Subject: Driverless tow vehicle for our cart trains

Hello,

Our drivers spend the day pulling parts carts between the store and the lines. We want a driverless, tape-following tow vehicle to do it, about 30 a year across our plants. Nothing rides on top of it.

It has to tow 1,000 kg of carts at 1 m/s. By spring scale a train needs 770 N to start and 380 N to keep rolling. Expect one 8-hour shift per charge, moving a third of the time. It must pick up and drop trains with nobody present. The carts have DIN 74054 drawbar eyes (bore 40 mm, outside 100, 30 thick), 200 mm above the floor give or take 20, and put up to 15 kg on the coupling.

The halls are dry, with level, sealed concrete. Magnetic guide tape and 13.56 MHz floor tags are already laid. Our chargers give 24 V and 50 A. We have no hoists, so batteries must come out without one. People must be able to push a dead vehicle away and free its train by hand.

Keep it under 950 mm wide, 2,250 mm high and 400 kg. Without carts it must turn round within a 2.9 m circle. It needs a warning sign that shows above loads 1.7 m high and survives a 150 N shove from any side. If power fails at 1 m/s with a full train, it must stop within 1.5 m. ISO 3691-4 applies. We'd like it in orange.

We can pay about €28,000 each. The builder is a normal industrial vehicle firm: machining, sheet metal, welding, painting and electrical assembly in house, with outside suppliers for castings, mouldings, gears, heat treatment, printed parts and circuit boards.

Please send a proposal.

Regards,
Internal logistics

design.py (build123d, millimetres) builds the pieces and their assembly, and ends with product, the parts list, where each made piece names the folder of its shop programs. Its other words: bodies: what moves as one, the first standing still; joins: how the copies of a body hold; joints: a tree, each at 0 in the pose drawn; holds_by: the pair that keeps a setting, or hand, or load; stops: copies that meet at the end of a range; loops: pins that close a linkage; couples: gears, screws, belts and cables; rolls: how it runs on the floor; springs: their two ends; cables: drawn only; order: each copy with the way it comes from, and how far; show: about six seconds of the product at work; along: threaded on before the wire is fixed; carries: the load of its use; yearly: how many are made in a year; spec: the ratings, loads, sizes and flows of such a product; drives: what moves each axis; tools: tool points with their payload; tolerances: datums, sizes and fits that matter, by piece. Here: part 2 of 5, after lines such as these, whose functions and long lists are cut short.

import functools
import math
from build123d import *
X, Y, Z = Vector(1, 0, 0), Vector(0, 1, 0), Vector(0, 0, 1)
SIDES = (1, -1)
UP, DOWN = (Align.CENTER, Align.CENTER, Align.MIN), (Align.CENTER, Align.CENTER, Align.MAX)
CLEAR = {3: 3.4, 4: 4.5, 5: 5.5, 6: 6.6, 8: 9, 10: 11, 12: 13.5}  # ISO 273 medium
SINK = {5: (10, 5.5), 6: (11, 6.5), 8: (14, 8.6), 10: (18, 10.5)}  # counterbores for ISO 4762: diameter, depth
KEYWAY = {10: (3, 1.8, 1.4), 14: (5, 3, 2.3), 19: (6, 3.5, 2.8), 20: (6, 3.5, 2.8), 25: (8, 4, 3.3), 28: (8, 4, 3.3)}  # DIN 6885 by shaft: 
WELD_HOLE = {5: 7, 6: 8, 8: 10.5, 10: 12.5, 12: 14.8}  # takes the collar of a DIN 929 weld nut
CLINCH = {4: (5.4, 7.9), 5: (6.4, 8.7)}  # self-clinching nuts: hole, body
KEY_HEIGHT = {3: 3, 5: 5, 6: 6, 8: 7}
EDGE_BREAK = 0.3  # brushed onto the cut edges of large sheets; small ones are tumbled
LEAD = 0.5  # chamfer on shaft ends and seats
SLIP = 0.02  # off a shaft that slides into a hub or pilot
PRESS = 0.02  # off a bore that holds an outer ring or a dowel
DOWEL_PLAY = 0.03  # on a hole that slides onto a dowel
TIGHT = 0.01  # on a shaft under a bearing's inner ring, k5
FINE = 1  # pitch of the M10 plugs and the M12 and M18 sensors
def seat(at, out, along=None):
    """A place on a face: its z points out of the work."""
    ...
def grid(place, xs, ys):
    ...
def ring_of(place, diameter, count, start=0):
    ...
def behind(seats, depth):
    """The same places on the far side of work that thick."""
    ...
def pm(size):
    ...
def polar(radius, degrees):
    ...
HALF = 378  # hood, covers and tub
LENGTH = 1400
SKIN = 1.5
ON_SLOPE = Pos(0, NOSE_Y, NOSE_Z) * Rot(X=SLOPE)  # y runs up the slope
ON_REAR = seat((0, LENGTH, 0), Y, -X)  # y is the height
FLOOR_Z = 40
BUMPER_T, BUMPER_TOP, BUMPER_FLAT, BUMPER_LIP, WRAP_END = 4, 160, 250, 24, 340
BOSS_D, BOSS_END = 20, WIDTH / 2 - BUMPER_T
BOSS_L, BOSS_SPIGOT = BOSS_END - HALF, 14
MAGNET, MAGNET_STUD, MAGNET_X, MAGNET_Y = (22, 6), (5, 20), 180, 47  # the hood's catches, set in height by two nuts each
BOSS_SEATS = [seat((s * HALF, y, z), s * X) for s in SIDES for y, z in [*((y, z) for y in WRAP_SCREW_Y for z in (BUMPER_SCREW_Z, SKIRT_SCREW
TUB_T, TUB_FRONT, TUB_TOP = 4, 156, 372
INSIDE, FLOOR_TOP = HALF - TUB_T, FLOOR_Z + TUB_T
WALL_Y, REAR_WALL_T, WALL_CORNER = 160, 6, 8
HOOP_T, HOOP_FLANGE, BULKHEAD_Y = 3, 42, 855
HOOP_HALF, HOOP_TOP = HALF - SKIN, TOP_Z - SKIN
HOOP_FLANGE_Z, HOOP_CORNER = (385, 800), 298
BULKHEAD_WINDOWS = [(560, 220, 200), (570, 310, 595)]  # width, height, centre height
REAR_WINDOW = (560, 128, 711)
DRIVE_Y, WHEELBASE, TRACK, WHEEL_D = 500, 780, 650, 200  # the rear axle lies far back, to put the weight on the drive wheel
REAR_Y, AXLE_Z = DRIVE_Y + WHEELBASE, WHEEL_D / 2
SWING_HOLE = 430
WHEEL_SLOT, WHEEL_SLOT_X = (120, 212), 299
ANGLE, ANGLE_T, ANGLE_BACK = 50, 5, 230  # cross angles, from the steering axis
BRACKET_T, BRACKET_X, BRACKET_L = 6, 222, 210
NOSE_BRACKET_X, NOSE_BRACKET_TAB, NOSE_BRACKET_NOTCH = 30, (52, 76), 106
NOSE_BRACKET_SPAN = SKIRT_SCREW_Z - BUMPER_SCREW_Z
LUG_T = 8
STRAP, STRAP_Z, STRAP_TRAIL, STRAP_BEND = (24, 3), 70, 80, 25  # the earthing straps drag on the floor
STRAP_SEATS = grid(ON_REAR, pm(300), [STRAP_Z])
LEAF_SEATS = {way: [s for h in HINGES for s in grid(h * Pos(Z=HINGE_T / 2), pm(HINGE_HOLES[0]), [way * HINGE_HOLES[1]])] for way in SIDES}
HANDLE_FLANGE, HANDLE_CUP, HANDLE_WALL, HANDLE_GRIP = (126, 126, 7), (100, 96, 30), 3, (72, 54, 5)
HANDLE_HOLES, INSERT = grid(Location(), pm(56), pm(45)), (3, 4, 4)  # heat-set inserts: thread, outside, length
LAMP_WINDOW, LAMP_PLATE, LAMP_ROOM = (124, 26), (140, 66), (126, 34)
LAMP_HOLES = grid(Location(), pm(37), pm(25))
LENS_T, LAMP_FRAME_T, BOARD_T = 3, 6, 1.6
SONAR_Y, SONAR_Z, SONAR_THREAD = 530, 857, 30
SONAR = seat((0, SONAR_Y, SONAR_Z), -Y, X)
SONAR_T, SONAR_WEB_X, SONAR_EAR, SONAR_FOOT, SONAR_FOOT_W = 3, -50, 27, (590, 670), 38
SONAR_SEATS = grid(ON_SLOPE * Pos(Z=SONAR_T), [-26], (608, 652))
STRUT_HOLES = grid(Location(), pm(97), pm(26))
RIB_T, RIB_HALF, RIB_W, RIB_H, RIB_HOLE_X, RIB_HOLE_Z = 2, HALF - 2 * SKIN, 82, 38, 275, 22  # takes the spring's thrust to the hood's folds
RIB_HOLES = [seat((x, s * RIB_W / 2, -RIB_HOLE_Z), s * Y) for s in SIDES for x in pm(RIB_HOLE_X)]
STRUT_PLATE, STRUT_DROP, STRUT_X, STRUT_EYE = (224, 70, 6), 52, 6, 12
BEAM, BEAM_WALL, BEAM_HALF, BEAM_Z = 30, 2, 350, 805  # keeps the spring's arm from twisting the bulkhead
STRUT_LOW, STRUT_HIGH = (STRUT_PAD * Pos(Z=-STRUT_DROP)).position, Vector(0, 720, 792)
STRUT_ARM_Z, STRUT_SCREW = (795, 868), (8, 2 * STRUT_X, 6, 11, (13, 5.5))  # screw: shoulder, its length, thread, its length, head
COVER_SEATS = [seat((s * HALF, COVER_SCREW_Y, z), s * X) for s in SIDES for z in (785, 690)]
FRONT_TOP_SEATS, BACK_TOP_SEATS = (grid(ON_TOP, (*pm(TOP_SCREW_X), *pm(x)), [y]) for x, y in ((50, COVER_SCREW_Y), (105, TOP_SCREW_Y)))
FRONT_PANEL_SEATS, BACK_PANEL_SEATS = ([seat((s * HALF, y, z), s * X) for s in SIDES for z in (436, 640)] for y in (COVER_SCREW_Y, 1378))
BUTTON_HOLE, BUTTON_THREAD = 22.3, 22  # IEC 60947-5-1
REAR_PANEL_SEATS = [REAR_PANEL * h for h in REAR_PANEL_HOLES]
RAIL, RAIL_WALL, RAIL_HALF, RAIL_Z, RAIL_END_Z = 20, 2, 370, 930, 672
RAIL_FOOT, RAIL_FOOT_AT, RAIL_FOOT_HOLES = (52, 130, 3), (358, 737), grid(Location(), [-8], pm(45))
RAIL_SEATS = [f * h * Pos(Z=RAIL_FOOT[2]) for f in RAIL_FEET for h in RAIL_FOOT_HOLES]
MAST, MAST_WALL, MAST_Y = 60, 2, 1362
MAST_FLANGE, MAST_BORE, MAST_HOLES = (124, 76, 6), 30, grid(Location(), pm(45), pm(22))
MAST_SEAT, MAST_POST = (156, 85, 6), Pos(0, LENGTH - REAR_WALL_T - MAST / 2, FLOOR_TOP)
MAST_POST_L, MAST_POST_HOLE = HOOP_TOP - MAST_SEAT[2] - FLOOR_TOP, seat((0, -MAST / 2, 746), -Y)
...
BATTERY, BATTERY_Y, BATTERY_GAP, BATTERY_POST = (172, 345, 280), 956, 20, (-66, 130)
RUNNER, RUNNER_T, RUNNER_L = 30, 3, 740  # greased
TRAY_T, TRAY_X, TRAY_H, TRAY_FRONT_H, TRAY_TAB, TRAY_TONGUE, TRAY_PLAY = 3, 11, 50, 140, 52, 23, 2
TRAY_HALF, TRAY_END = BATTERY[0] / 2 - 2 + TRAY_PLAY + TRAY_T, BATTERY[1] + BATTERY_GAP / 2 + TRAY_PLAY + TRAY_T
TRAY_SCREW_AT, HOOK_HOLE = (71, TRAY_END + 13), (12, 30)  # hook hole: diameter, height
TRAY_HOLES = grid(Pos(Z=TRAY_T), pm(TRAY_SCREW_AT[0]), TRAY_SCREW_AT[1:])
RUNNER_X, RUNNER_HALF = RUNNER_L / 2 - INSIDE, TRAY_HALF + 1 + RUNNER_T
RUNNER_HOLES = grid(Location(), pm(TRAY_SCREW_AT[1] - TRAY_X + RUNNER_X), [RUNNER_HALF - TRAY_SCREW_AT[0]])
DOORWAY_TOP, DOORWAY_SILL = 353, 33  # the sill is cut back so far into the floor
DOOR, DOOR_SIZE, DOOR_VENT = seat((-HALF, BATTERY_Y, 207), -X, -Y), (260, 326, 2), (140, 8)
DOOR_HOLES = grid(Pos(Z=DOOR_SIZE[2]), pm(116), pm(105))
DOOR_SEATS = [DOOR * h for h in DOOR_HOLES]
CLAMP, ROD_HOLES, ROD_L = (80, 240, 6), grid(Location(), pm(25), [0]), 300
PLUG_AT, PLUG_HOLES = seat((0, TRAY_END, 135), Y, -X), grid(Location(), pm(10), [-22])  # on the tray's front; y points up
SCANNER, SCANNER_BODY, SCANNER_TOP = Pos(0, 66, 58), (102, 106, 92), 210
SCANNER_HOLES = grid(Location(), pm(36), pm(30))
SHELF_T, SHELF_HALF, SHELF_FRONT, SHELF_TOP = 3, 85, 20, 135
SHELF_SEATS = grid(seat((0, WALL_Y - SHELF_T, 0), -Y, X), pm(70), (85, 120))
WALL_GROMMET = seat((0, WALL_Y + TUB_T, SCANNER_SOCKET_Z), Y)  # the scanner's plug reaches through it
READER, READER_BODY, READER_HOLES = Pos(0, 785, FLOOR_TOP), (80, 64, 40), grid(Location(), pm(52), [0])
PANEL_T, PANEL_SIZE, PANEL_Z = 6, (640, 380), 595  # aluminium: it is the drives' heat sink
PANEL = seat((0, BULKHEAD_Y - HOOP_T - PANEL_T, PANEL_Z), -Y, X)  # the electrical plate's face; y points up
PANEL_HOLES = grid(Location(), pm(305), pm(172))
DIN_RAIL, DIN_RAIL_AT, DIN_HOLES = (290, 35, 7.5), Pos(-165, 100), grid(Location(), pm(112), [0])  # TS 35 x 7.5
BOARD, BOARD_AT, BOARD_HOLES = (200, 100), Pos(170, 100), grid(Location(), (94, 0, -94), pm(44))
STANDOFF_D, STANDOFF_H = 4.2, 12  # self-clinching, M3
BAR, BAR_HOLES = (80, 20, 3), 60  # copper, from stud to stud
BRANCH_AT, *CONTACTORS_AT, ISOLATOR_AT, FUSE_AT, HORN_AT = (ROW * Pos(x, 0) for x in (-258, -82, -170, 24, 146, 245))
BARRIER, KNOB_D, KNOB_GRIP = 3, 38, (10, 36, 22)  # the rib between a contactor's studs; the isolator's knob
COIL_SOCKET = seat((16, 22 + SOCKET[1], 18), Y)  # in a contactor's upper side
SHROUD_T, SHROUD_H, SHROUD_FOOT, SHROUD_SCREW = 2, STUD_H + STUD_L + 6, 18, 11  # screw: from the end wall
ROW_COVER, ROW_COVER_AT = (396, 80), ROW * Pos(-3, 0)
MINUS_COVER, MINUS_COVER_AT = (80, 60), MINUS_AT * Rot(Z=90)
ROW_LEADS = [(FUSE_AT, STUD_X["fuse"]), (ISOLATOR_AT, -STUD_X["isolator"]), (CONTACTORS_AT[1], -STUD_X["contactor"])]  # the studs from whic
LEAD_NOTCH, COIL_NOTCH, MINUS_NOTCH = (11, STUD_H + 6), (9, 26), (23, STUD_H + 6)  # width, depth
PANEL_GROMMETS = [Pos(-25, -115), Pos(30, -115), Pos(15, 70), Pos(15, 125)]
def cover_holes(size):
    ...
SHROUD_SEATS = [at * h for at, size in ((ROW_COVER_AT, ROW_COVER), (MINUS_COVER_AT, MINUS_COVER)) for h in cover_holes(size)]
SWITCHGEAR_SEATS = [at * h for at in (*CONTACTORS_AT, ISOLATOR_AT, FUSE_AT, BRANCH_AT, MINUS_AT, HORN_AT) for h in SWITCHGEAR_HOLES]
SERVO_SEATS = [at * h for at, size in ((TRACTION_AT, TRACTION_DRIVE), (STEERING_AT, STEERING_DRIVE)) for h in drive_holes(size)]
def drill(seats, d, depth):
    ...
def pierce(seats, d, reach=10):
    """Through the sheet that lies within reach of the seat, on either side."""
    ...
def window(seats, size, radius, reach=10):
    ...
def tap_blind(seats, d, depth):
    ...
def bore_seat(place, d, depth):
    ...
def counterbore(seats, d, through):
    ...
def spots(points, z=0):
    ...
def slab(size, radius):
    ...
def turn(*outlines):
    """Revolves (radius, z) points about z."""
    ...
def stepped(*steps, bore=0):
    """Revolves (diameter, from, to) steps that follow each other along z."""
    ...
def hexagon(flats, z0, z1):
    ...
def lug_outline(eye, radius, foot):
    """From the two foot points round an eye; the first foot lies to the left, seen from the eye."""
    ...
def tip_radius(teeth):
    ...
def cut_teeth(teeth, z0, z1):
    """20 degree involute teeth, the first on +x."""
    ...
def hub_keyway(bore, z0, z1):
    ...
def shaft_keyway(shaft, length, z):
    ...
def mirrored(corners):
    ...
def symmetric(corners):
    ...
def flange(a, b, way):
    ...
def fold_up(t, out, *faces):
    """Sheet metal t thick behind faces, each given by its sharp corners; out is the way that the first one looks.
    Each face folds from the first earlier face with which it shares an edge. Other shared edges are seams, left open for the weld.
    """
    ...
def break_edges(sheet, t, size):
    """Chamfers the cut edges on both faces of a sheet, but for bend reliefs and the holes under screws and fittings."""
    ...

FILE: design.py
def make_handle():
    width, height, depth = HANDLE_CUP
    with BuildPart() as handle:
        slab(HANDLE_FLANGE, 8)
        chamfer(handle.edges().group_by(Axis.Z)[-1], 1.5)
        with BuildSketch():
            RectangleRounded(width, height, 8)
        extrude(amount=-depth)
        with BuildSketch(Plane.XY.offset(HANDLE_WALL - depth)):
            RectangleRounded(width - 2 * HANDLE_WALL, height - 2 * HANDLE_WALL, 5)
        extrude(amount=depth + HANDLE_FLANGE[2], mode=Mode.SUBTRACT)
        fillet(handle.faces().sort_by(Axis.Z)[-1].inner_wires()[0].edges(), HANDLE_WALL)  # the pocket's rounded rim
        with BuildSketch(Plane.XY.offset(HANDLE_FLANGE[2] - 1)) as grip:  # the fingers hook under it from above
            with Locations((0, (HANDLE_GRIP[1] - height) / 2)):
                Rectangle(*HANDLE_GRIP[:2])
            fillet(grip.vertices().group_by(Axis.Y)[-1], 6)
        extrude(amount=-HANDLE_GRIP[2])
        drill(behind(HANDLE_HOLES, 0), INSERT[1], INSERT[2] + 1.5)
    return handle.part


def make_lamp_lens():
    with BuildPart() as lens:
        slab((*LAMP_PLATE, LENS_T), 6)
        pierce(LAMP_HOLES, CLEAR[4])
    return lens.part


def make_lamp_frame():
    with BuildPart() as frame:
        slab((*LAMP_PLATE, LAMP_FRAME_T), 6)
        window([Location()], LAMP_ROOM, 6)
        pierce(LAMP_HOLES, CLEAR[4])
    return frame.part


def make_lamp_board():
    with BuildPart() as board:
        with BuildSketch():
            Rectangle(*LAMP_PLATE)
        extrude(amount=BOARD_T)
        pierce(LAMP_HOLES, 4.3)
    return board.part


def make_sonar_bracket():
    foot = [(ON_SLOPE * Pos(SONAR_WEB_X, s)).position for s in SONAR_FOOT]
    ear = [Vector(SONAR_WEB_X, SONAR_Y, SONAR_Z + h) for h in pm(SONAR_EAR)]
    with BuildPart() as bracket:
        fold_up(SONAR_T, -X, [*foot, ear[0] + Y * SONAR_EAR, *ear], flange(*foot, X * SONAR_FOOT_W), flange(*ear, X * (SONAR_EAR - SONAR_WEB_X)))
        fillet(bracket.edges().filter_by(Axis.Y).group_by(Axis.X)[-1], SONAR_EAR - 7)
        pierce([SONAR], SONAR_THREAD + 0.5)
        pierce(SONAR_SEATS, CLEAR[5])
    return bracket.part


def make_hood_rib():
    edges = [[(x, y, 0) for x in pm(RIB_HALF)] for y in pm(RIB_W / 2)]
    with BuildPart() as rib:  # stitch welded near its ends
        fold_up(RIB_T, Z, flange(*edges[1], Y * RIB_W), *(flange(*e, -Z * RIB_H) for e in edges))
        pierce(STRUT_HOLES, CLEAR[5])
        pierce(RIB_HOLES, SMALL_GROMMET[0])
    return rib.part


def make_strut_plate():
    with BuildPart() as plate:
        slab(STRUT_PLATE, 8)
        pierce(STRUT_HOLES, 5)
    return plate.part


def make_strut_lug():
    reach = STRUT_DROP - SKIN - RIB_T - STRUT_PLATE[2]
    with BuildPart() as lug:
        extrude(lug_outline((0, 0), STRUT_EYE, [(reach, y) for y in pm(STRUT_PLATE[1] / 3)]), amount=LUG_T)
        pierce([Location()], 6)
    return lug.part


# ================================================================ rail, mast and sign
def square_tube(size, wall, z0, z1):
    with BuildSketch(Plane.XY.offset(z0)) as section:
        RectangleRounded(size, size, 2 * wall)
        RectangleRounded(size - 2 * wall, size - 2 * wall, wall, mode=Mode.SUBTRACT)
    extrude(section.sketch, amount=z1 - z0)


def make_rail_bar():
    with BuildPart() as bar:
        square_tube(RAIL, RAIL_WALL, -RAIL_HALF - RAIL, RAIL_HALF + RAIL)
        for end in SIDES:
            split(bisect_by=Plane((0, 0, end * RAIL_HALF), z_dir=(-1, 0, end)), keep=Keep.BOTTOM)
    return bar.part


def make_rail_leg():
    with BuildPart() as leg:
        square_tube(RAIL, RAIL_WALL, RAIL_END_Z - RAIL_Z, RAIL)
        split(bisect_by=Plane((0, 0, 0), z_dir=(-1, 0, 1)), keep=Keep.BOTTOM)
    return leg.part


def make_rail_foot():
    with BuildPart() as foot:
        slab(RAIL_FOOT, 5)
        pierce(RAIL_FOOT_HOLES, CLEAR[6])
    return foot.part


def make_mast():
    with BuildPart() as mast:
        square_tube(MAST, MAST_WALL, 0, MAST_L)
    return mast.part


def make_mast_flange():
    with BuildPart() as plate:
        slab(MAST_FLANGE, 6)
        pierce(MAST_HOLES, CLEAR[8])
        pierce([Location()], MAST_BORE)
    return plate.part


def sign_tray(z, way):
    """A triangle with cut corners, with a flange on each long side."""
    side = lambda a: [Vector(x, SIGN_R, z).rotate(Axis.Z, a) for x in (SIGN_HALF, *pm(SIGN_FLANGE[0] / 2), -SIGN_HALF)]
    fold_up(SIGN_T, -way, [p for a in THIRDS for p in side(a)], *(flange(*side(a)[1:3], way * SIGN_FLANGE[1]) for a in THIRDS))


def make_sign_floor(edge_break=EDGE_BREAK):
    with BuildPart() as floor:
        sign_tray(0, Z)
        pierce(RIVET_SEATS, RIVET_HOLE, reach=5)
        pierce(MAST_HOLES, CLEAR[8])
        pierce([Location()], GLAND_HOLE)
        pierce([*SIGN_LAMPS, BUZZER], BUTTON_HOLE)
        break_edges(floor, SIGN_T, edge_break)
    return floor.part


def make_sign_lid(edge_break=EDGE_BREAK):
    with BuildPart() as lid:
        sign_tray(SIGN_H, -Z)
        pierce(LID_SEATS, CLINCH[4][0], reach=5)
        break_edges(lid, SIGN_T, edge_break)
    return lid.part


def make_sign_face(edge_break=EDGE_BREAK):
    with BuildPart() as face:
        slab((SIGN_FACE_L, SIGN_H, SKIN), 2)
        pierce(RIVET_HOLES, RIVET_HOLE)
        pierce(LID_HOLES, CLEAR[4])
        break_edges(face, SKIN, edge_break)
    return face.part


def make_sign_corner():
    z, height = SIGN_T + 0.5, Z * (SIGN_H - 2 * SIGN_T - 1)
    wing = [tuple(Vector(x, SIGN_R, z).rotate(Axis.Z, -120)) for x in (SIGN_HALF, SIGN_HALF - SIGN_WING)]
    with BuildPart() as corner:
        fold_up(SIGN_T, -Y, flange(*symmetric(wing[:1]), height), flange(*wing, height), flange(*mirrored(wing), height))
        pierce(RIVET_SEATS, RIVET_HOLE, reach=5)
    return corner.part


# ================================================================ frame: MIG welded in a fixture, then powder coated
def make_tub(edge_break=EDGE_BREAK):
    edge = [(HALF, TUB_FRONT, FLOOR_Z), (HALF, LENGTH, FLOOR_Z)]
    with BuildPart() as tub:
        fold_up(TUB_T, -Z, symmetric(edge), *(flange(*e, Z * (TUB_TOP - FLOOR_Z)) for e in (edge, mirrored(edge))))
        pierce([Pos(0, DRIVE_Y, FLOOR_Z)], SWING_HOLE)
        window(grid(Pos(0, REAR_Y, FLOOR_Z), pm(WHEEL_SLOT_X), [0]), WHEEL_SLOT, 6, reach=TUB_T)
        window([READER], (READER_BODY[0] + 2, READER_BODY[1] + 2), 5)
        pierce([READER * h for h in READER_HOLES], 4)
        pierce(BOSS_SEATS, BOSS_SPIGOT)
        window([seat((-HALF, BATTERY_Y, 0), -X, -Y)], (2 * RUNNER_HALF + 2, 2 * DOORWAY_TOP), 6, reach=DOORWAY_SILL)
        pierce(DOOR_SEATS, 5)
        break_edges(tub, TUB_T, edge_break)
    return tub.part


def wall_edge(y):
    """Half of a cross wall's outline in the tub; the cut corner clears the tub's bend."""
    return [(INSIDE - WALL_CORNER, y, FLOOR_TOP), (INSIDE, y, FLOOR_TOP + WALL_CORNER), (INSIDE, y, TUB_TOP)]


def hoop_edge(y):
    """Half of a hoop's outline above the tub, and both its side flanges."""
    side = [(HOOP_HALF, y, z) for z in HOOP_FLANGE_Z]
    return [(INSIDE, y, HOOP_FLANGE_Z[0]), *side, (HOOP_CORNER, y, HOOP_TOP)], [flange(*s, -Y * HOOP_FLANGE) for s in (side, mirrored(side))]


def make_front_wall():
    with BuildPart() as wall:
        extrude(Face(Wire.make_polygon(symmetric(wall_edge(WALL_Y)))), amount=TUB_T, dir=Y)
        pierce(SHELF_SEATS, WELD_HOLE[6])
        pierce([WALL_GROMMET], GROMMET[0])
    return wall.part


def make_rear_wall():
    with BuildPart() as wall:
        extrude(Face(Wire.make_polygon(symmetric(wall_edge(LENGTH)))), amount=REAR_WALL_T, dir=-Y)
        pierce(HITCH_SEATS, WELD_HOLE[12], reach=25)
        pierce(STRAP_SEATS, 6)
        pierce([REAR_GROMMET], GROMMET[0])
        pierce([SENSOR_GROMMET], SMALL_GROMMET[0])
    return wall.part


def make_bulkhead():
    edge, sides = hoop_edge(BULKHEAD_Y)
    face = seat((0, BULKHEAD_Y, 0), Y, -X)
    with BuildPart() as bulkhead:
        fold_up(HOOP_T, Y, symmetric(wall_edge(BULKHEAD_Y)[:2] + edge), *sides, flange(*symmetric(edge[-1:]), -Y * HOOP_FLANGE))
        for width, height, z in BULKHEAD_WINDOWS:
            window([face * Pos(0, z)], (width, height), 20)
        pierce([PANEL * h for h in PANEL_HOLES], WELD_HOLE[6], reach=15)
        pierce(COVER_SEATS + FRONT_PANEL_SEATS + FRONT_TOP_SEATS + LEAF_SEATS[1], WELD_HOLE[5])
    return bulkhead.part


def make_rear_hoop(edge_break=EDGE_BREAK):
    edge, sides = hoop_edge(LENGTH)
    top = [edge[-1], (MAST_SEAT[0] / 2 + 12, LENGTH, HOOP_TOP)]
    with BuildPart() as hoop:
        fold_up(HOOP_T, Y, symmetric([(INSIDE, LENGTH, TUB_TOP), *edge, top[1]]), *sides, *(flange(*e, -Y * HOOP_FLANGE) for e in (top, mirrored(top))))
        window([ON_REAR * Pos(0, REAR_WINDOW[2])], REAR_WINDOW, 20)
        pierce(BACK_PANEL_SEATS + REAR_PANEL_SEATS + GUARD_SEATS + BACK_TOP_SEATS, WELD_HOLE[5])
        pierce(RAIL_SEATS, WELD_HOLE[6])
        pierce([ACTUATOR_GLAND], GLAND_HOLE)
        break_edges(hoop, HOOP_T, edge_break)
    return hoop.part


def make_bulkhead_beam():
    with BuildPart() as beam:
        square_tube(BEAM, BEAM_WALL, -BEAM_HALF, BEAM_HALF)
    return beam.part


def make_mast_post():
    """Carries the mast's moment down into the floor and the rear wall."""
    with BuildPart() as post:
        square_tube(MAST, MAST_WALL, 0, MAST_POST_L)
        pierce([MAST_POST_HOLE], SMALL_GROMMET[0])
    return post.part


def make_mast_seat():
    """Welded from below, so that the top cover lies flat on it."""
    with BuildPart() as plate:
        with Locations((0, LENGTH - HOOP_T - MAST_Y, 0)):
            Box(*MAST_SEAT, align=(Align.CENTER, Align.MAX, Align.MIN))
        pierce(MAST_HOLES, WELD_HOLE[8])
        pierce([Location()], MAST_BORE)
    return plate.part


def make_wheel_bracket():
    edge = [(BRACKET_X - TRACK / 2, y, SHELF_Z) for y in pm(BRACKET_L / 2)]
    with BuildPart() as bracket:
        fold_up(BRACKET_T, Z, flange(*edge, X * (INSIDE - BRACKET_X)), flange(*edge, Z * (FLOOR_TOP - SHELF_Z)))
        pierce([h * Pos(Z=SHELF_Z) for h in FORK_HOLES], CLEAR[12])
    return bracket.part


def make_nose_bracket():
    """The notch between its two tabs lets the scanner's beam pass."""
    x, depth, (width, height) = -NOSE_BRACKET_X, WALL_Y - BUMPER_T, NOSE_BRACKET_TAB
    outer, inner = (NOSE_BRACKET_SPAN + height) / 2, (NOSE_BRACKET_SPAN - height) / 2
    half = [(x, depth, outer), (x, 0, outer), (x, 0, inner), (x, NOSE_BRACKET_NOTCH, inner)]
    other = [(x, y, -z) for x, y, z in half]
    with BuildPart() as bracket:
        fold_up(TUB_T, -X, half + other[::-1], flange(*half[1:3], X * width), flange(*other[1:3], X * width))
        pierce([seat((0, 0, z), -Y) for z in pm(NOSE_BRACKET_SPAN / 2)], WELD_HOLE[8])
    return bracket.part


def angle_bar(leg, t, length):
    with BuildSketch(Plane.YZ) as section:
        Polygon((0, 0), (leg, 0), (leg, t), (t, t), (t, leg), (0, leg), align=None)
    extrude(section.sketch, amount=length / 2, both=True)


ANGLE_POST_HOLES = [(ARCH_FOOT[0] + x, ANGLE_BACK - ARCH_FOOT[1] - y) for x, y in POST_HOLES]


def make_cross_angle():
    with BuildPart() as angle:
        angle_bar(ANGLE, ANGLE_T, 2 * INSIDE)
        pierce([Pos(x, ANGLE_BACK - y) for x, y in PLATE_HOLES if y > 0], WELD_HOLE[10])
        pierce(spots(ANGLE_POST_HOLES), 5)
    return angle.part


def make_battery_runner():
    with BuildPart() as runner:
        angle_bar(RUNNER, RUNNER_T, RUNNER_L)
        pierce(RUNNER_HOLES, WELD_HOLE[6])
    return runner.part


def rod_outline(d, z0, z1):
    return [(d / 2 - LEAD, z0), (d / 2, z0 + LEAD), (d / 2, z1 - LEAD), (d / 2 - LEAD, z1)]


BOSS = [(BOSS_SPIGOT - 0.1, -TUB_T, 0), (BOSS_D, 0, BOSS_L)]


def make_boss():
    with BuildPart() as boss:
        turn_shaft(BOSS)
        drill([Pos(Z=BOSS_L)], 8, BOSS_L + TUB_T)
    return boss.part


def make_strut_arm():
    reach = BULKHEAD_Y - HOOP_T - STRUT_HIGH.Y
    with BuildPart() as arm:
        extrude(lug_outline((0, 0), STRUT_EYE, [(reach, z - STRUT_HIGH.Z) for z in STRUT_ARM_Z[::-1]]), amount=LUG_T)
        pierce([Location()], 6)
    return arm.part


def make_actuator_lug():
    with BuildPart() as lug:
        extrude(lug_outline((0, 0), STRUT_EYE, [(HITCH_Y - LENGTH, y) for y in (STRUT_EYE, -2 * STRUT_EYE)]), amount=LUG_T)
        pierce([Location()], 5)
    return lug.part


# ================================================================ drive gearbox
def case_outline(top):
    half = [(top, CASE_HALF), (CASE_CORNER - CASE_HALF, CASE_HALF), (-CASE_HALF, CASE_HALF - CASE_CORNER)]
    with BuildSketch() as outline:
        Polygon(*half, *((x, -y) for x, y in half[::-1]), align=None)
        fillet(outline.vertices(), 4)
    return outline.sketch


def cavity_outline(radii=CAVITY_R):
    lean = math.degrees(math.acos((radii[0] - radii[1]) / PINION_AT))
    half = [Vector(x, 0) + Vector(*polar(r, lean)) for x, r in zip((0, PINION_AT), radii)]
    with BuildSketch() as outline:
        with BuildLine():
            Line(*half)
            Line(*((p.X, -p.Y) for p in half))
            for p, tip in zip(half, (-radii[0], PINION_AT + radii[1])):
                ThreePointArc(p, (tip, 0), (p.X, -p.Y))
        make_face()
    return outline.sketch


def case_top_seats(points):
    return [seat((CASE_TOP, y, x), X) for x, y in points]


def reducer_holes(size, place=Location()):
    return ring_of(place, size["circle"], 4, 45)


def make_gear_housing():
    floor, joint = CAVITY_Z, CASE_Z[1]
    with BuildPart() as housing:
        extrude(Pos(Z=CASE_Z[0]) * case_outline(CASE_TOP), amount=joint - CASE_Z[0], dir=Z)
        extrude(Pos(Z=floor) * cavity_outline(), amount=joint - floor, dir=Z, mode=Mode.SUBTRACT)
        bore_seat(Pos(Z=floor), MAIN_BEARING[1], floor - MAIN_BEARING_Z)  # H7: the load on the outer ring stands still, so it slides in
        bore_seat(behind([Pos(Z=CASE_Z[0])], 0)[0], SEAL[1], floor - CASE_Z[0])
        bore_seat(Pos(IDLER_AT, 0, floor), IDLER_BEARING[0], IDLER_SEAT)
        drill([Pos(PINION_AT, 0, REDUCER_Z)], REDUCER_RECESS, REDUCER_Z - CASE_Z[0])
        bore_seat(behind([Pos(PINION_AT, 0, REDUCER_Z)], 0)[0], DRIVE_REDUCER["pilot"], floor - REDUCER_Z)  # the reducer's flange is bedded in sealant
        counterbore(reducer_holes(DRIVE_REDUCER, Pos(PINION_AT, 0, floor)), 6, floor - REDUCER_Z)
        tap_blind(spots(CASE_HOLES, joint), 6, CASE_TAP)
        drill(spots(CASE_DOWELS, joint), 6 - PRESS, DOWEL_DEPTH)
        tap_blind(case_top_seats(TOP_HOLES), 10, TOP_TAP)
        drill(case_top_seats(TOP_DOWELS), 8 - PRESS, DOWEL_DEPTH + 3)
    return housing.part

def make_gear_cover():
    with BuildPart() as cover:
        extrude(case_outline(CASE_TOP - 1), amount=COVER_T, dir=Z)
        bore_seat(behind([Location()], 0)[0], END_BEARING[1], END_POCKET)
        drill(behind([Location()], 0), END_RELIEF[0], END_POCKET + END_RELIEF[1])
        bore_seat(behind([Pos(IDLER_AT, 0)], 0)[0], IDLER_BEARING[0], IDLER_END_SEAT)
        counterbore(spots(CASE_HOLES, COVER_T), 6, COVER_T)
        drill(spots(CASE_DOWELS, COVER_T), 6 + DOWEL_PLAY, COVER_T)
        tap_blind(spots(TAPE_HOLES, COVER_T), 6, TAPE_TAP)
        drill(spots(PORTS, COVER_T), PORT - FINE, COVER_T)
        drill(spots(PORTS, COVER_T), PORT, PORT_TAP)
    return cover.part


def make_gasket():
    with BuildPart() as gasket:
        extrude(case_outline(CASE_TOP - 1) - cavity_outline(), amount=GASKET_T, dir=Z)
        pierce(spots(CASE_HOLES + CASE_DOWELS), CLEAR[6])
    return gasket.part


def shaft_steps(*steps):
    """(radius, z) outline through (diameter, from, to) steps; the higher side of each shoulder and both ends get a lead-in."""
    points = []
    for before, (d, z0, z1), after in zip([(0,), *steps], steps, [*steps[1:], (0,)]):
        first, last = (min(LEAD, max(d - other[0], 0) / 2) for other in (before, after))
        points += [(d / 2 - first, z0), (d / 2, z0 + first), (d / 2, z1 - last), (d / 2 - last, z1)]
    return [p for p, q in zip(points, [*points[1:], (0, 0)]) if math.dist(p, q) > 1e-6]


WHEEL_SHAFT = [
    (AXLE_THREAD, WHEEL_SEAT_Z - WHEEL_THREAD_L, WHEEL_SEAT_Z),
    (WHEEL_SEAT - SLIP, WHEEL_SEAT_Z, MAIN_BEARING_Z + LEAD),
    (MAIN_BEARING[0] + TIGHT, MAIN_BEARING_Z + LEAD, MAIN_BEARING_Z + MAIN_BEARING[2]),
    (COLLAR_D, MAIN_BEARING_Z + MAIN_BEARING[2], GEAR_Z),
    (GEAR_SEAT - SLIP, GEAR_Z, END_BEARING_Z - 0.2),
    (END_BEARING[0] + TIGHT, END_BEARING_Z - 0.2, END_BEARING_Z + END_BEARING[2]),
]
IDLER_CLIP_Z = IDLER_BEARING_Z + IDLER_BEARING[2]
IDLER_PIN = [
    (IDLER_BEARING[0] - SLIP, IDLER_PIN_Z[0], CAVITY_Z),
    (IDLER_COLLAR, CAVITY_Z, IDLER_BEARING_Z),
    (IDLER_BEARING[0] - SLIP, IDLER_BEARING_Z, IDLER_PIN_Z[1]),
]


def turn_shaft(steps):
    turn([(0, steps[0][1])], shaft_steps(*steps), [(0, steps[-1][2])])


def thread_relief(z):
    """DIN 76, for the M20 thread that ends at the shoulder z."""
    with BuildSketch(Plane.XY.offset(z)) as ring:
        Circle(AXLE_THREAD / 2 + 1)
        Circle(AXLE_RELIEF[0] / 2, mode=Mode.SUBTRACT)
    extrude(ring.sketch, amount=-AXLE_RELIEF[1], mode=Mode.SUBTRACT)


def make_wheel_shaft():
    with BuildPart() as shaft:
        turn_shaft(WHEEL_SHAFT)
        shaft_keyway(WHEEL_SEAT, *WHEEL_KEY)
        shaft_keyway(GEAR_SEAT, *GEAR_KEY)
        thread_relief(WHEEL_SEAT_Z)
    return shaft.part


def make_idler_pin():
    with BuildPart() as pin:
        turn_shaft(IDLER_PIN)
        with BuildSketch(Plane.XY.offset(IDLER_CLIP_Z)):
            Circle(IDLER_COLLAR / 2)
            Circle(PIN_GROOVE[0] / 2, mode=Mode.SUBTRACT)
        extrude(amount=PIN_GROOVE[1], mode=Mode.SUBTRACT)
    return pin.part


# Gear blanks: the outside, then the bore, as (diameter, from, to) steps
WHEEL_GEAR = [(2 * tip_radius(GEAR_TEETH), 0, FACE), (GEAR_BOSS, FACE, END_BEARING_Z - GEAR_Z)], [(GEAR_SEAT, 0, END_BEARING_Z - GEAR_Z)]
IDLER_GEAR = [(2 * tip_radius(IDLER_TEETH), 0, FACE)], [(IDLER_SHOULDER, 0, IDLER_BEARING_Z - GEAR_Z), (IDLER_BEARING[1] - PRESS, IDLER_BEARING_Z - GEAR_Z, FACE)]
DRIVE_PINION = [(PINION_HUB, 0, PINION_HUB_L), (2 * tip_radius(PINION_TEETH), PINION_HUB_L, PINION_HUB_L + FACE)], [(DRIVE_REDUCER["shaft"], 0, PINION_HUB_L + FACE)]
STEERING_PINION = [(STEER_HUB, 0, STEER_HUB_L), (2 * tip_radius(STEER_TEETH), STEER_HUB_L, STEER_HUB_L + FACE)], [(STEER_REDUCER["shaft"], 0, STEER_HUB_L + FACE)]
ENCODER_TEETH_Z, ENCODER_GEAR_L = (ENCODER_HUB_L, ENCODER_HUB_L + ENCODER_FACE_W), 2 * ENCODER_HUB_L + ENCODER_FACE_W
ENCODER_GEAR = (
    [(ENCODER_HUB, 0, ENCODER_HUB_L), (2 * tip_radius(STEER_TEETH), *ENCODER_TEETH_Z), (ENCODER_HUB, ENCODER_TEETH_Z[1], ENCODER_GEAR_L)],
    [(ENCODER_SHAFT[0], 0, ENCODER_GEAR_L)],
)
RING_GEAR = (
    [(RING_BASE_D, 0, RING_FLOOR), (2 * tip_radius(RING_TEETH), RING_FLOOR, RING_H)],
    [(RING_BORE, 0, RING_FLOOR - RING_RELIEF[1]), (RING_RELIEF[0], RING_FLOOR - RING_RELIEF[1], RING_FLOOR), (SLEW[1], RING_FLOOR, RING_H)],
)
SPIGOT_RING = (
    [(SLEW[0] - SLIP, -SPIGOT_H, 0), (SPIGOT_FLANGE[0], 0, SPIGOT_FLANGE[1]), (SLEW[0] - 0.1, SPIGOT_FLANGE[1], SPIGOT_FLANGE[1] + SPIGOT_H)],
    [(SPIGOT_BORE, -SPIGOT_H, SPIGOT_FLANGE[1] + SPIGOT_H)],
)


def bore_steps(*steps):
    """(radius, z) outline of a bore, with a lead-in at both mouths."""
    points = [(d / 2, z) for d, *zs in steps for z in zs]
    (r0, z0), (r1, z1) = points[0], points[-1]
    return [(r0 + LEAD, z0), (r0, z0 + LEAD), *points[1:-1], (r1, z1 - LEAD), (r1 + LEAD, z1)]


def turn_ring(outside, bore):
    turn(shaft_steps(*outside), bore_steps(*bore)[::-1])


SEAL_SLEEVE = [(SEAL[0] / 2 - SLEEVE_LEAD[0], 0), (SEAL[0] / 2, SLEEVE_LEAD[1]), *shaft_steps((SEAL[0], 0, SLEEVE_L))[2:]], bore_steps((WHEEL_SEAT, 0, SLEEVE_L))


def make_seal_sleeve():
    """The wheel's nut clamps it between the hub and the bearing's inner ring."""
    with BuildPart() as sleeve:
        turn(SEAL_SLEEVE[0], SEAL_SLEEVE[1][::-1])
    return sleeve.part


def make_wheel_gear():
    with BuildPart() as gear:
        turn_ring(*WHEEL_GEAR)
        cut_teeth(GEAR_TEETH, 0, FACE)
        hub_keyway(*WHEEL_GEAR[1][0])
    return gear.part


def make_idler_gear():
    with BuildPart() as gear:
        turn_ring(*IDLER_GEAR)
        cut_teeth(IDLER_TEETH, 0, FACE)
        drill([Pos(Z=IDLER_CLIP_Z - GEAR_Z + BORE_GROOVE[1])], *BORE_GROOVE[:2])
    return gear.part


PINION_SCREW = seat((PINION_HUB / 2, 0, PINION_SCREW_Z), X)
ENCODER_SCREW = seat((ENCODER_HUB / 2, 0, ENCODER_HUB_L / 2), X)


def make_drive_pinion():
    with BuildPart() as gear:
        turn_ring(*DRIVE_PINION)
        cut_teeth(PINION_TEETH, *DRIVE_PINION[0][1][1:])
        hub_keyway(*DRIVE_PINION[1][0])
        drill([PINION_SCREW], 5, PINION_HUB / 2)
    return gear.part


def make_tape_bracket():
    x, near, far = COVER_BACK + TAPE_T, 20 - TAPE_AHEAD, -20 - TAPE_AHEAD
    back, top = 15 - TAPE_HOLES[0][1], AXLE_Z + TAPE_HOLES[1][0] + 15
    edge = [(x, far, TAPE_Z), (x, near, TAPE_Z)]
    with BuildPart() as bracket:  # aluminium, so that the sensor sees only the tape
        fold_up(TAPE_T, X, [*edge, (x, near, TAPE_Z + 13), (x, back, TAPE_Z + 13), (x, back, top), (x, back - 35, top), (x, far, TAPE_Z + 30)], flange(*edge, X * -(x + TAPE_SENSOR[0] / 2)))
        pierce([Pos(0, -DRIVE_Y) * AXLE * s for s in spots(TAPE_HOLES, COVER_BACK)], CLEAR[6])
        pierce([Pos(0, -DRIVE_Y) * s for s in TAPE_SEATS], CLEAR[4])
    return bracket.part


# ================================================================ steering
def slew_holes(circle, place=Location()):
    return ring_of(place, circle, SLEW_HOLES, 180 / SLEW_HOLES)


def dowel_slot():
    """It points at the other dowel, so its flanks take the steering torque."""
    with BuildSketch() as slot:
        with Locations(TOP_DOWELS[1]):
            SlotOverall(DOWEL_SLOT_L, 8 + DOWEL_PLAY, rotation=90)
    return slot.sketch


def make_ring_gear():
    """It is also the turntable: the gearbox hangs under it, and the slewing bearing lies in it."""
    with BuildPart() as gear:
        turn_ring(*RING_GEAR)
        cut_teeth(RING_TEETH, RING_FLOOR, RING_H)
        drill(slew_holes(SLEW_CIRCLES[1], Pos(Z=RING_FLOOR)), 8, RING_FLOOR)
        drill(spots(TOP_HOLES, RING_FLOOR), CLEAR[10], RING_FLOOR)
        drill(spots(TOP_HOLES, RING_FLOOR), SINK[10][0], SINK[10][1] + RING_RELIEF[1])
        drill(spots(TOP_DOWELS[:1], RING_FLOOR), 8 + DOWEL_PLAY, RING_FLOOR)
        extrude(dowel_slot(), amount=RING_FLOOR, dir=Z, mode=Mode.SUBTRACT)
        drill(spots([(0, -r) for r in STOP_LUG_HOLES], RING_FLOOR), 8, RING_FLOOR)
        drill(spots(POST_HOLES, RING_FLOOR), 5, RING_FLOOR)
    return gear.part


def make_spigot_ring():
    with BuildPart() as ring:
        turn_ring(*SPIGOT_RING)
        pierce(slew_holes(SLEW_CIRCLES[0]), CLEAR[8])
        pierce(spots(GREASE_AT[:1]), GREASE_WAY)
    return ring.part


def encoder_holes(place=Location()):
    return ring_of(place, ENCODER_CIRCLE, 3)


def steering_plate_blank():
    """Its top face is z = 0."""
    local = ON_PLATE.inverse()
    with BuildPart() as plate:
        with BuildSketch() as plan:
            half = [(PLATE_END, -ANGLE_BACK, 0), (PLATE_HALF, -PLATE_WAIST, 0), (PLATE_HALF, PLATE_WAIST, 0), (PLATE_END, ANGLE_BACK, 0)]
            Polygon(*symmetric(half), align=None)
            fillet(plan.vertices(), 10)
        extrude(amount=-PLATE_T)
        for seats, d in (
            *((spots([at]), d) for at, d in PLATE_PILOTS),
            (slew_holes(SLEW_CIRCLES[0]), CLEAR[8]),
            (reducer_holes(STEER_REDUCER, local * STEER_FACE), CLEAR[5]),
            (encoder_holes(local * ENCODER_FACE), CLEAR[4]),
            (spots(LIMIT_AT), LIMIT_THREAD + 0.5),
            (spots(PLATE_HOLES + STOP_AT), CLEAR[10]),
            ([local * s * Pos(Z=-PLATE_T / 2) for s in PAN_SEATS], 5),
            (spots(GREASE_AT), 6),
        ):
            pierce(seats, d, reach=PLATE_T)
    return plate.part


def make_steering_plate():
    with BuildPart() as plate:
        add(steering_plate_blank())
        for at, d in PLATE_PILOTS:
            bore_seat(Pos(*at), d, PLATE_T)
    return plate.part


def make_steering_pinion():
    with BuildPart() as gear:
        turn_ring(*STEERING_PINION)
        cut_teeth(STEER_TEETH, *STEERING_PINION[0][1][1:])
        hub_keyway(*STEERING_PINION[1][0])
    return gear.part


def make_encoder_gear():
    """A key turns the encoder, and the set screw bears on the key. Should the screw come loose, the lower hub lands on the gear guard with key and teeth still engaged."""
    with BuildPart() as gear:
        turn_ring(*ENCODER_GEAR)
        cut_teeth(STEER_TEETH, *ENCODER_TEETH_Z)
        hub_keyway(*ENCODER_GEAR[1][0])
        drill([ENCODER_SCREW], 4, ENCODER_HUB / 2)
    return gear.part


def make_stop_lug():
    width, inner, outer = STOP_LUG
    with BuildPart() as lug:
        with BuildSketch():
            with Locations((0, -(inner + outer) / 2)):
                RectangleRounded(width, outer - inner, 3)
        extrude(amount=-LUG_T)
        pierce(spots((0, -r) for r in STOP_LUG_HOLES), CLEAR[8])
    return lug.part


def make_stop_post():
    with BuildPart() as post:
        turn_shaft([(STOP_D, -STOP_L, 0)])
        tap_blind([Location()], 10, STOP_TAP)
    return post.part


def make_gear_guard():
    """Half of a pan that keeps fingers and floor dirt from the steering gears."""
    foot = [(x, y, -PAN_DEPTH) for x, y in ((PAN_HALF, 0.5), (PAN_HALF, PAN_END - PAN_CORNER), (PAN_HALF - PAN_CORNER, PAN_END))]
    rise, tab = Z * (PAN_DEPTH - SKIN), [(PAN_HALF, PAN_TAB_Y + y, -SKIN) for y in pm(PAN_TAB[1] / 2)]
    side = [*foot[:2], tuple(rise + foot[1]), *tab, tuple(rise + foot[0])]
    half = [side, flange(*foot[1:], rise), flange(*tab, X * PAN_TAB[0])]
    with BuildPart() as guard:
        fold_up(SKIN, -Z, symmetric(foot), flange(*symmetric(foot[2:]), rise), *half, *map(mirrored, half))
        pierce([Pos(Z=-PAN_DEPTH)], RING_BASE_D + 6)
        pierce(PAN_HOLES, CLEAR[5])
    return guard.part


def make_cable_post():
    foot = [(-CLIP_RISE, y, 0) for y in POST_Y]
    with BuildPart() as post:
        fold_up(POST_T, X, flange(*foot, Z * POST_H), flange(*foot, X * (CLIP_RISE - POST_FOOT)))
        pierce([CLIP_SEAT, *spots(POST_HOLES)], CLEAR[5])
    return post.part


# ================================================================ rear wheels and hitch
def make_fork_plate():
    with BuildPart() as plate:
        slab(FORK_PLATE, 8)
        pierce(FORK_HOLES, 12, reach=FORK_PLATE[2])
    return plate.part


def make_fork_cheek():
    with BuildPart() as cheek:
        extrude(lug_outline((0, 0), CHEEK_R, [(FORK_Z - AXLE_Z, y) for y in pm(CHEEK_TOP / 2)]), amount=CHEEK_T)
        pierce([Location()], REAR_BEARING[0])
    return cheek.part


AXLE_END = AXLE_RELIEF[1] - AXLE_GRIP / 2  # the shank stops short, so that the nut pinches the cheeks on the bearings
REAR_AXLE = [(AXLE_THREAD, AXLE_END - AXLE_THREAD_L, AXLE_END), (REAR_BEARING[0] - 0.04, AXLE_END, AXLE_GRIP / 2), (AXLE_HEAD[0], AXLE_GRIP / 2, AXLE_GRIP / 2 + AXLE_HEAD[2])]


def make_rear_axle():
    with BuildPart() as axle:
        turn_shaft(REAR_AXLE)
        thread_relief(AXLE_END)
        with Locations(*((x, 0, AXLE_GRIP / 2) for x in pm(AXLE_HEAD[1]))):
            Box(AXLE_HEAD[1], AXLE_HEAD[0], AXLE_HEAD[2], align=UP, mode=Mode.SUBTRACT)
    return axle.part


def make_hitch_plate():
    with BuildPart() as plate:
        slab(HITCH_PLATE, 10)
        pierce(HITCH_HOLES, CLEAR[12], reach=HITCH_PLATE[2])
    return plate.part


def make_hitch_jaw():
    with BuildPart() as jaw:
        with BuildSketch():
            with Locations(((HITCH_REACH - JAW_NOSE) / 2, 0)):
                Rectangle(HITCH_REACH + JAW_NOSE, JAW_W)
        extrude(amount=JAW_T)
        pierce([Location()], JAW_BORE, reach=JAW_T)
        pierce([Pos(EYE_SENSOR_R, 0)], EYE_SENSOR_THREAD, reach=JAW_T)
    return jaw.part


def make_hitch_lip():
    with BuildPart() as lip:
        with BuildSketch(Plane.XY.offset(-LIP_T)):
            Rectangle(LIP_T, JAW_W)
        extrude(amount=LIP_T + LIP_L)
        split(bisect_by=Plane.XY.rotated((0, -LIP_FLARE, 0)), keep=Keep.TOP)
    return lip.part


def make_hitch_wedge():
    with BuildPart() as wedge:
        with BuildSketch():
            Polygon((0, 0), (0, WEDGE), (-WEDGE_LAND, WEDGE), (-WEDGE, WEDGE_LAND), (-WEDGE, 0), align=None)
        extrude(amount=WEDGE_T)
    return wedge.part


def make_sensor_lug():
    width, height = SENSOR_LUG
    with BuildPart() as lug:
        with BuildSketch() as plan:
            Rectangle(width, height, align=(Align.CENTER, Align.MIN))
            fillet(plan.vertices().group_by(Axis.Y)[-1], 8)
        extrude(amount=LUG_T)
        pierce([Pos(0, z - JAW_TOP) for z in SENSOR_Z], LIMIT_THREAD)
    return lug.part


PIN_STEPS = [(PIN_D, -PIN_L, 0), (PIN_HEAD[0], 0, PIN_COLLAR[1]), PIN_COLLAR, (PIN_HEAD[0], PIN_COLLAR[2], PIN_HEAD[1])]
PIN_OUTLINE = [(PIN_TIP[0] / 2, -PIN_L), (PIN_D / 2, PIN_TIP[1] - PIN_L), *shaft_steps(*PIN_STEPS)[2:]]
PIN_MOUTH = bore_steps((PIN_BORE, PIN_FLOOR, PIN_HEAD[1]))[:1:-1]
PIN_SLOT_AT, PIN_SLOT_L = seat((0, 0, PIN_CROSS - HITCH_LIFT / 2), X, Z), HITCH_LIFT + CROSS_PIN[1]


def make_hitch_pin():
    with BuildPart() as pin:
        turn([(0, -PIN_L)], PIN_OUTLINE, PIN_MOUTH, [(PIN_BORE / 2, PIN_FLOOR), (0, PIN_FLOOR)])
        with BuildSketch(Plane(PIN_SLOT_AT)):
            SlotOverall(PIN_SLOT_L, PIN_SLOT)
        extrude(amount=PIN_HEAD[0], both=True, mode=Mode.SUBTRACT)
    return pin.part


def make_hitch_spring():
    with BuildPart() as spring:
        stepped((SPRING_D, 0, SPRING_FITTED), bore=SPRING_D - 2 * SPRING_WIRE)
    return spring.part


def make_hitch_guard(edge_break=EDGE_BREAK):
    height = Z * (GUARD_Z[1] - GUARD_Z[0])
    back, root, tip = ((x, y, GUARD_Z[0]) for x, y in ((GUARD_HALF, GUARD_DEPTH), (GUARD_HALF, SKIN), (GUARD_HALF + GUARD_FLANGE, SKIN)))
    strips, face = [(back, root), (root, tip)], flange(*symmetric([back]), height)
    with BuildPart() as guard:
        fold_up(SKIN, Y, face, *(flange(*s, height) for s in strips), *(flange(*mirrored(s), height) for s in strips), flange(*face[2:], Y * (SKIN - GUARD_DEPTH)))
        pierce([Pos(0, -LENGTH) * s for s in GUARD_SEATS], CLEAR[5])
        window([seat((0, GUARD_DEPTH, GUARD_Z[0]), Y, X)], (GUARD_NOTCH[0], 2 * GUARD_NOTCH[1]), 15)  # for the hand that lifts the pin
        break_edges(guard, SKIN, edge_break)
    return guard.part


# ================================================================ carriers for the electrics
def make_battery_tray():
    """Two screws in its tongues lock it; the hooks of an exchange trolley draw it out."""
    tip, slot = TRAY_END + TRAY_TONGUE, TRAY_TAB + 8
    half = [(x, y, 0) for x, y in ((TRAY_TAB, -TRAY_END), (TRAY_HALF, -TRAY_END), (TRAY_HALF, tip), (slot, tip), (slot, TRAY_END), (TRAY_TAB, TRAY_END))]
    walls = [flange(*e, Z * TRAY_H) for e in (half[1:3], mirrored(half[1:3]), symmetric(half[:1]))]
    with BuildPart() as tray:
        fold_up(TRAY_T, -Z, symmetric(half), *walls, flange(*symmetric(half[-1:]), Z * TRAY_FRONT_H))
        pierce(TRAY_HOLES, CLEAR[6])
        pierce(ROD_HOLES, WELD_HOLE[8])
        pierce([PLUG_AT * h for h in PLUG_HOLES], 4)
        pierce([seat((x, tip - HOOK_HOLE[0] - TRAY_T, HOOK_HOLE[1]), X) for x in pm(TRAY_HALF)], HOOK_HOLE[0])
    return tray.part


def make_battery_clamp():
    with BuildPart() as clamp:
        slab(CLAMP, 10)
        pierce(ROD_HOLES, CLEAR[8])
    return clamp.part


def make_battery_door(edge_break=EDGE_BREAK):
    with BuildPart() as door:
        slab(DOOR_SIZE, 8)
        pierce(DOOR_HOLES, CLEAR[5])
        with BuildSketch():  # they air the batteries
            with Locations((0, 90)):
                with GridLocations(0, 2.5 * DOOR_VENT[1], 1, 5):
                    SlotOverall(*DOOR_VENT)
        extrude(amount=DOOR_SIZE[2], mode=Mode.SUBTRACT)
        break_edges(door, DOOR_SIZE[2], edge_break)
    return door.part


def make_bus_bar():
    with BuildPart() as bar:
        Box(*BAR)
        pierce(grid(Location(), pm(BAR_HOLES / 2), [0]), CLEAR[8])
    return bar.part


def shroud(size):
    """A box that is open toward the plate, with a foot at each end."""
    end = [(size[0] / 2, y, SHROUD_H) for y in pm(size[1] / 2)]
    root = [(x, y, SHROUD_T) for x, y, _ in end]
    half = [[*end, *root[::-1]], flange(*root, X * SHROUD_FOOT)]
    fold_up(SHROUD_T, Z, symmetric(end), *map(symmetric, zip(end, root)), *half, *map(mirrored, half))
    pierce(cover_holes(size), CLEAR[4])


def notch(size, side, xs, cut):
    """In the long wall on that side of a shroud."""
    window([seat((x, side * size[1] / 2, 0), Y, X) for x in xs], (cut[0], 2 * cut[1]), 4)


def make_switchgear_cover():
    local = ROW_COVER_AT.inverse()
    with BuildPart() as cover:
        shroud(ROW_COVER)
        pierce([local * ISOLATOR_AT * Pos(Z=SHROUD_H)], KNOB_D + 3)
        notch(ROW_COVER, -1, [(local * at).position.X + x for at, x in ROW_LEADS], LEAD_NOTCH)
        notch(ROW_COVER, 1, [(local * at * COIL_SOCKET).position.X for at in CONTACTORS_AT], COIL_NOTCH)
    return cover.part


def make_minus_cover():
    with BuildPart() as cover:
        shroud(MINUS_COVER)
        for side in SIDES:
            notch(MINUS_COVER, side, [0], MINUS_NOTCH)
    return cover.part


def make_scanner_shelf():
    z = SCANNER.position.Z - SHELF_T
    edge = [(x, WALL_Y, z) for x in pm(SHELF_HALF)]
    with BuildPart() as shelf:
        fold_up(SHELF_T, -Z, flange(*edge, Y * (SHELF_FRONT - WALL_Y)), flange(*edge, Z * (SHELF_TOP - z)))
        pierce([SCANNER * h for h in SCANNER_HOLES], CLEAR[5])
        for s in SHELF_SEATS:  # slots, to set the scan plane in the nose's slot
            with BuildSketch(Plane(s)):
                SlotCenterToCenter(4, CLEAR[6], rotation=90)
            extrude(amount=-SHELF_T, mode=Mode.SUBTRACT)
    return shelf.part


def make_electrical_plate():
    with BuildPart() as plate:
        with BuildSketch():
            RectangleRounded(*PANEL_SIZE, 8)
        extrude(amount=-PANEL_T)
        pierce(PANEL_HOLES, CLEAR[6])
        pierce(PANEL_GROMMETS, GROMMET[0])
        pierce(SWITCHGEAR_SEATS + SERVO_SEATS + SHROUD_SEATS + [DIN_RAIL_AT * h for h in DIN_HOLES], 4)
        pierce([BOARD_AT * h for h in BOARD_HOLES], STANDOFF_D)
    return plate.part


def make_controller_board():
    with BuildPart() as board:
        with BuildSketch():
            Rectangle(*BOARD)
        extrude(amount=BOARD_T)
        pierce(BOARD_HOLES, 3.2)
    return board.part


# ================================================================ standard parts
CAP_HEAD = {3: (5.5, 2.5), 4: (7, 3), 5: (8.5, 4), 6: (10, 5), 8: (13, 6), 10: (16, 8), 12: (18, 10)}  # ISO 4762: diameter, key
BUTTON_KEY = {3: 2, 4: 2.5, 5: 3, 6: 4, 8: 5}
BUTTON_HEAD = {3: 5.7, 4: 7.6, 5: 9.5, 6: 10.5, 8: 14}  # ISO 7380
NUTS = {4: (7, 3.2, 5), 5: (8, 4.7, 6.2), 8: (13, 6.8, 9.2), 20: (30, 18, 24)}  # across flats, height, height with the nylon ring
WELD_NUTS = {5: (9, 4), 6: (10, 5), 8: (14, 6.5), 10: (17, 8), 12: (19, 10)}  # DIN 929
PANEL_NUTS = {12: (17, 4), 18: (24, 4), 22: (27, 5), 30: (36, 5), 40: (50, 6)}


def key_socket(flats, top, depth):
    with BuildSketch(Plane.XY.offset(top)) as socket:
        RegularPolygon(flats / 2, 6, major_radius=False)
    extrude(socket.sketch, amount=-depth, mode=Mode.SUBTRACT)


@functools.cache
def make_screw(standard, d, length):
    shank = [(0, -length), (0.4 * d, -length), (d / 2, 0.1 * d - length), (d / 2, 0)]
    with BuildPart() as screw:
        if standard == "ISO4762":
            r = CAP_HEAD[d][0] / 2
            turn(shank, [(r, 0), (r, 0.9 * d), (r - 0.1 * d, d), (0, d)])
            key_socket(CAP_HEAD[d][1], d, 0.55 * d)
        elif standard == "ISO4026":
            turn(shank, [(0, 0)])
            key_socket(d / 2, 0, 0.45 * d)
        else:
            r, k = BUTTON_HEAD[d] / 2, 0.55 * d
            with BuildSketch(Plane.XZ):
                with BuildLine():
                    Polyline((0.4 * r, k), (0, k), *shank, (r, 0), (r, 0.15 * k))
                    ThreePointArc((r, 0.15 * k), (0.74 * r, 0.68 * k), (0.4 * r, k))
                make_face()
            revolve(axis=Axis.Z)
            key_socket(BUTTON_KEY[d], k, 0.6 * k)
    return screw.part


WASHER_SCREW, CAPTIVE_WASHER = (4, 8), (9, 0.8)


def make_washer_screw():
    with BuildPart() as screw:  # ISO 10644
        add(Pos(Z=CAPTIVE_WASHER[1]) * make_screw(BUTTON, *WASHER_SCREW))
        Cylinder(CAPTIVE_WASHER[0] / 2, CAPTIVE_WASHER[1], align=UP)
    return screw.part


@functools.cache
def make_nut(d, flats, height, with_ring=0):
    with BuildPart() as nut:
        hexagon(flats, 0, height)
        if with_ring:
            Cylinder(0.47 * flats, with_ring, align=UP)
        pierce([Location()], d, reach=flats)
    return nut.part


@functools.cache
def make_weld_nut(d, flats, height):
    with BuildPart() as nut:
        hexagon(flats, 0, height)
        Cylinder(WELD_HOLE[d] / 2 - 0.05, 0.12 * d, align=DOWN)
        pierce([Location()], d, reach=flats)
    return nut.part


@functools.cache
def make_ring(bore, outside, width):
    with BuildPart() as ring:
        stepped((outside, 0, width), bore=bore)
    return ring.part


def make_pin(d, length):
    with BuildPart() as pin:
        turn_shaft([(d, 0, length)])
    return pin.part


def make_rod():
    with BuildPart() as rod:
        turn_shaft([(8, -ROD_L, 0)])
    return rod.part


def make_clinch_nut(d):
    shank, body = CLINCH[d]
    with BuildPart() as nut:
        stepped((shank, -0.9, 0), (body, 0, 2), bore=d)
    return nut.part


def make_insert():
    with BuildPart() as insert:
        stepped((INSERT[1], -INSERT[2], 0), bore=INSERT[0])
    return insert.part


def make_shoulder_screw(shoulder, length, thread, thread_l, head):
    with BuildPart() as screw:  # ISO 7379
        stepped((thread, -thread_l, 0), (shoulder - SLIP, 0, length), (head[0], length, length + head[1]))
        key_socket(shoulder / 2, length + head[1], 3)
    return screw.part


def make_key(shaft, length):
    width = KEYWAY[shaft][0]
    with BuildPart() as key:
        with BuildSketch():
            SlotOverall(length, width)
        extrude(amount=KEY_HEIGHT[width])
    return key.part


def make_circlip(inner, outer, t):
    with BuildPart() as clip:
        stepped((outer, 0, t), bore=inner)
        Box(outer, 3, 2 * t, align=(Align.MIN, Align.CENTER, Align.CENTER), mode=Mode.SUBTRACT)
    return clip.part


def ball_track(size, gap, rim=0):
    bore, outside, width = size
    r, ball = bore / 2 + 0.15 * (outside - bore) + gap, (outside - bore) / 16
    return [(r, rim), (r, width / 2 - ball), (r - ball, width / 2), (r, width / 2 + ball), (r, width - rim)]

def make_inner_ring(size):
    with BuildPart() as ring:
        turn(ball_track(size, -0.01), [(size[0] / 2, size[2]), (size[0] / 2, 0)])
    return ring.part


def make_outer_ring(size):
    bore, outside, width = size
    lip = outside / 2 - 0.13 * (outside - bore)
    with BuildPart() as ring:
        turn(ball_track(size, 0.01, 0.3)[::-1], [(lip, 0.3), (lip, 0), (outside / 2, 0), (outside / 2, width), (lip, width), (lip, width - 0.3)])
    return ring.part


def make_shaft_seal():
    r, outer, width = SEAL[0] / 2, SEAL[1] / 2, SEAL[2]
    with BuildPart() as seal:
        turn([(r + 1, 0), (outer, 0), (outer, width), (outer - 2, width), (outer - 2, 2), (r + 3, 2), (r + 3, width - 1), (r + 1, width - 1), (r, width - 2), (r, width - 2.5), (r + 1, 2)])
    return seal.part


@functools.cache
def make_grommet(hole, bore, t):
    with BuildPart() as grommet:
        with Locations((0, 0, 1), (0, 0, -t - 1)):
            Cylinder(hole / 2 + 1.5, 2)
        fillet(grommet.edges(), 0.8)
        Cylinder(hole / 2, t, align=DOWN)
        pierce([Location()], bore)
    return grommet.part


def make_gland():
    with BuildPart() as gland:
        stepped((GLAND, -8, 5.5), (16.8, 5.5, 22))
        fillet(gland.edges().group_by(Axis.Z)[-1], 3)
        hexagon(15, 0, 3.5)
        pierce([Location()], 5.5, reach=22)
    return gland.part


def make_rivet():
    grip = SKIN + SIGN_T
    with BuildPart() as rivet:  # as set
        turn([(1.2, -grip - 4), (2.2, -grip - 4), (2.9, -grip - 1.5), (2, -grip), (2, 0), (4.2, 0), (4.2, 0.6), (2.7, 1.4), (1.2, 1.7)])
    return rivet.part


def make_eye_bolt():
    with BuildPart() as bolt:  # DIN 580 M8
        turn([(0, -13), (4, -13), (4, 0), (10, 0), (10, 2.7), (2.2, 6), (0, 6)])
        with Locations(Location((0, 0, 18), (90, 0, 0))):
            Torus(14, 4)
    return bolt.part


def make_magnet():
    with BuildPart() as magnet:
        turn_shaft([(MAGNET_STUD[0], -MAGNET_STUD[1], 0), (MAGNET[0], 0, MAGNET[1])])
    return magnet.part


def make_earthing_strap():
    width, t = STRAP
    with BuildPart() as strap:
        with BuildSketch(Plane.YZ) as side:
            Polygon((width / 2, 0), (width / 2, t), (t - STRAP_Z, t), (t - STRAP_Z, STRAP_TRAIL), (-STRAP_Z, STRAP_TRAIL), (-STRAP_Z, 0), align=None)
            for inset in (0, t):
                fillet(side.vertices().sort_by_distance((inset - STRAP_Z, inset, 0))[0], STRAP_BEND - inset)
        extrude(amount=width / 2, both=True)
        pierce([Location()], CLEAR[6])
    return strap.part


def make_screw_plug():
    with BuildPart() as plug:
        turn_shaft([(PORT, -8, 0), (14, 0, 4)])
        key_socket(5, 4, 5)
    return plug.part


def make_breather():
    with BuildPart() as breather:
        stepped((PORT, -8, 6), (12, 6, 12))
        hexagon(14, 0, 6)
        drill([Pos(Z=9)], 4, 17)
        pierce([seat((0, 0, 8), X)], 2)
    return breather.part


# Grease nipple M6, DIN 71412 A
GREASE_NIPPLE_D = 6  # thread, major diameter
GREASE_NIPPLE_DEEP = 5.5  # length of the thread
GREASE_NIPPLE_AF = 7  # hexagon, across flats
GREASE_NIPPLE_BODY = 3  # height of the hexagon
GREASE_NIPPLE_ANGLE = 0  # the head's lean from the thread's axis
GREASE_NIPPLE_Z = 3  # height at which the head's axis leaves the thread's
GREASE_NIPPLE_OUT = 0  # along the head's axis to its foot
GREASE_NIPPLE_HEAD = 6.5  # diameter of the head's bead, which the coupler grips
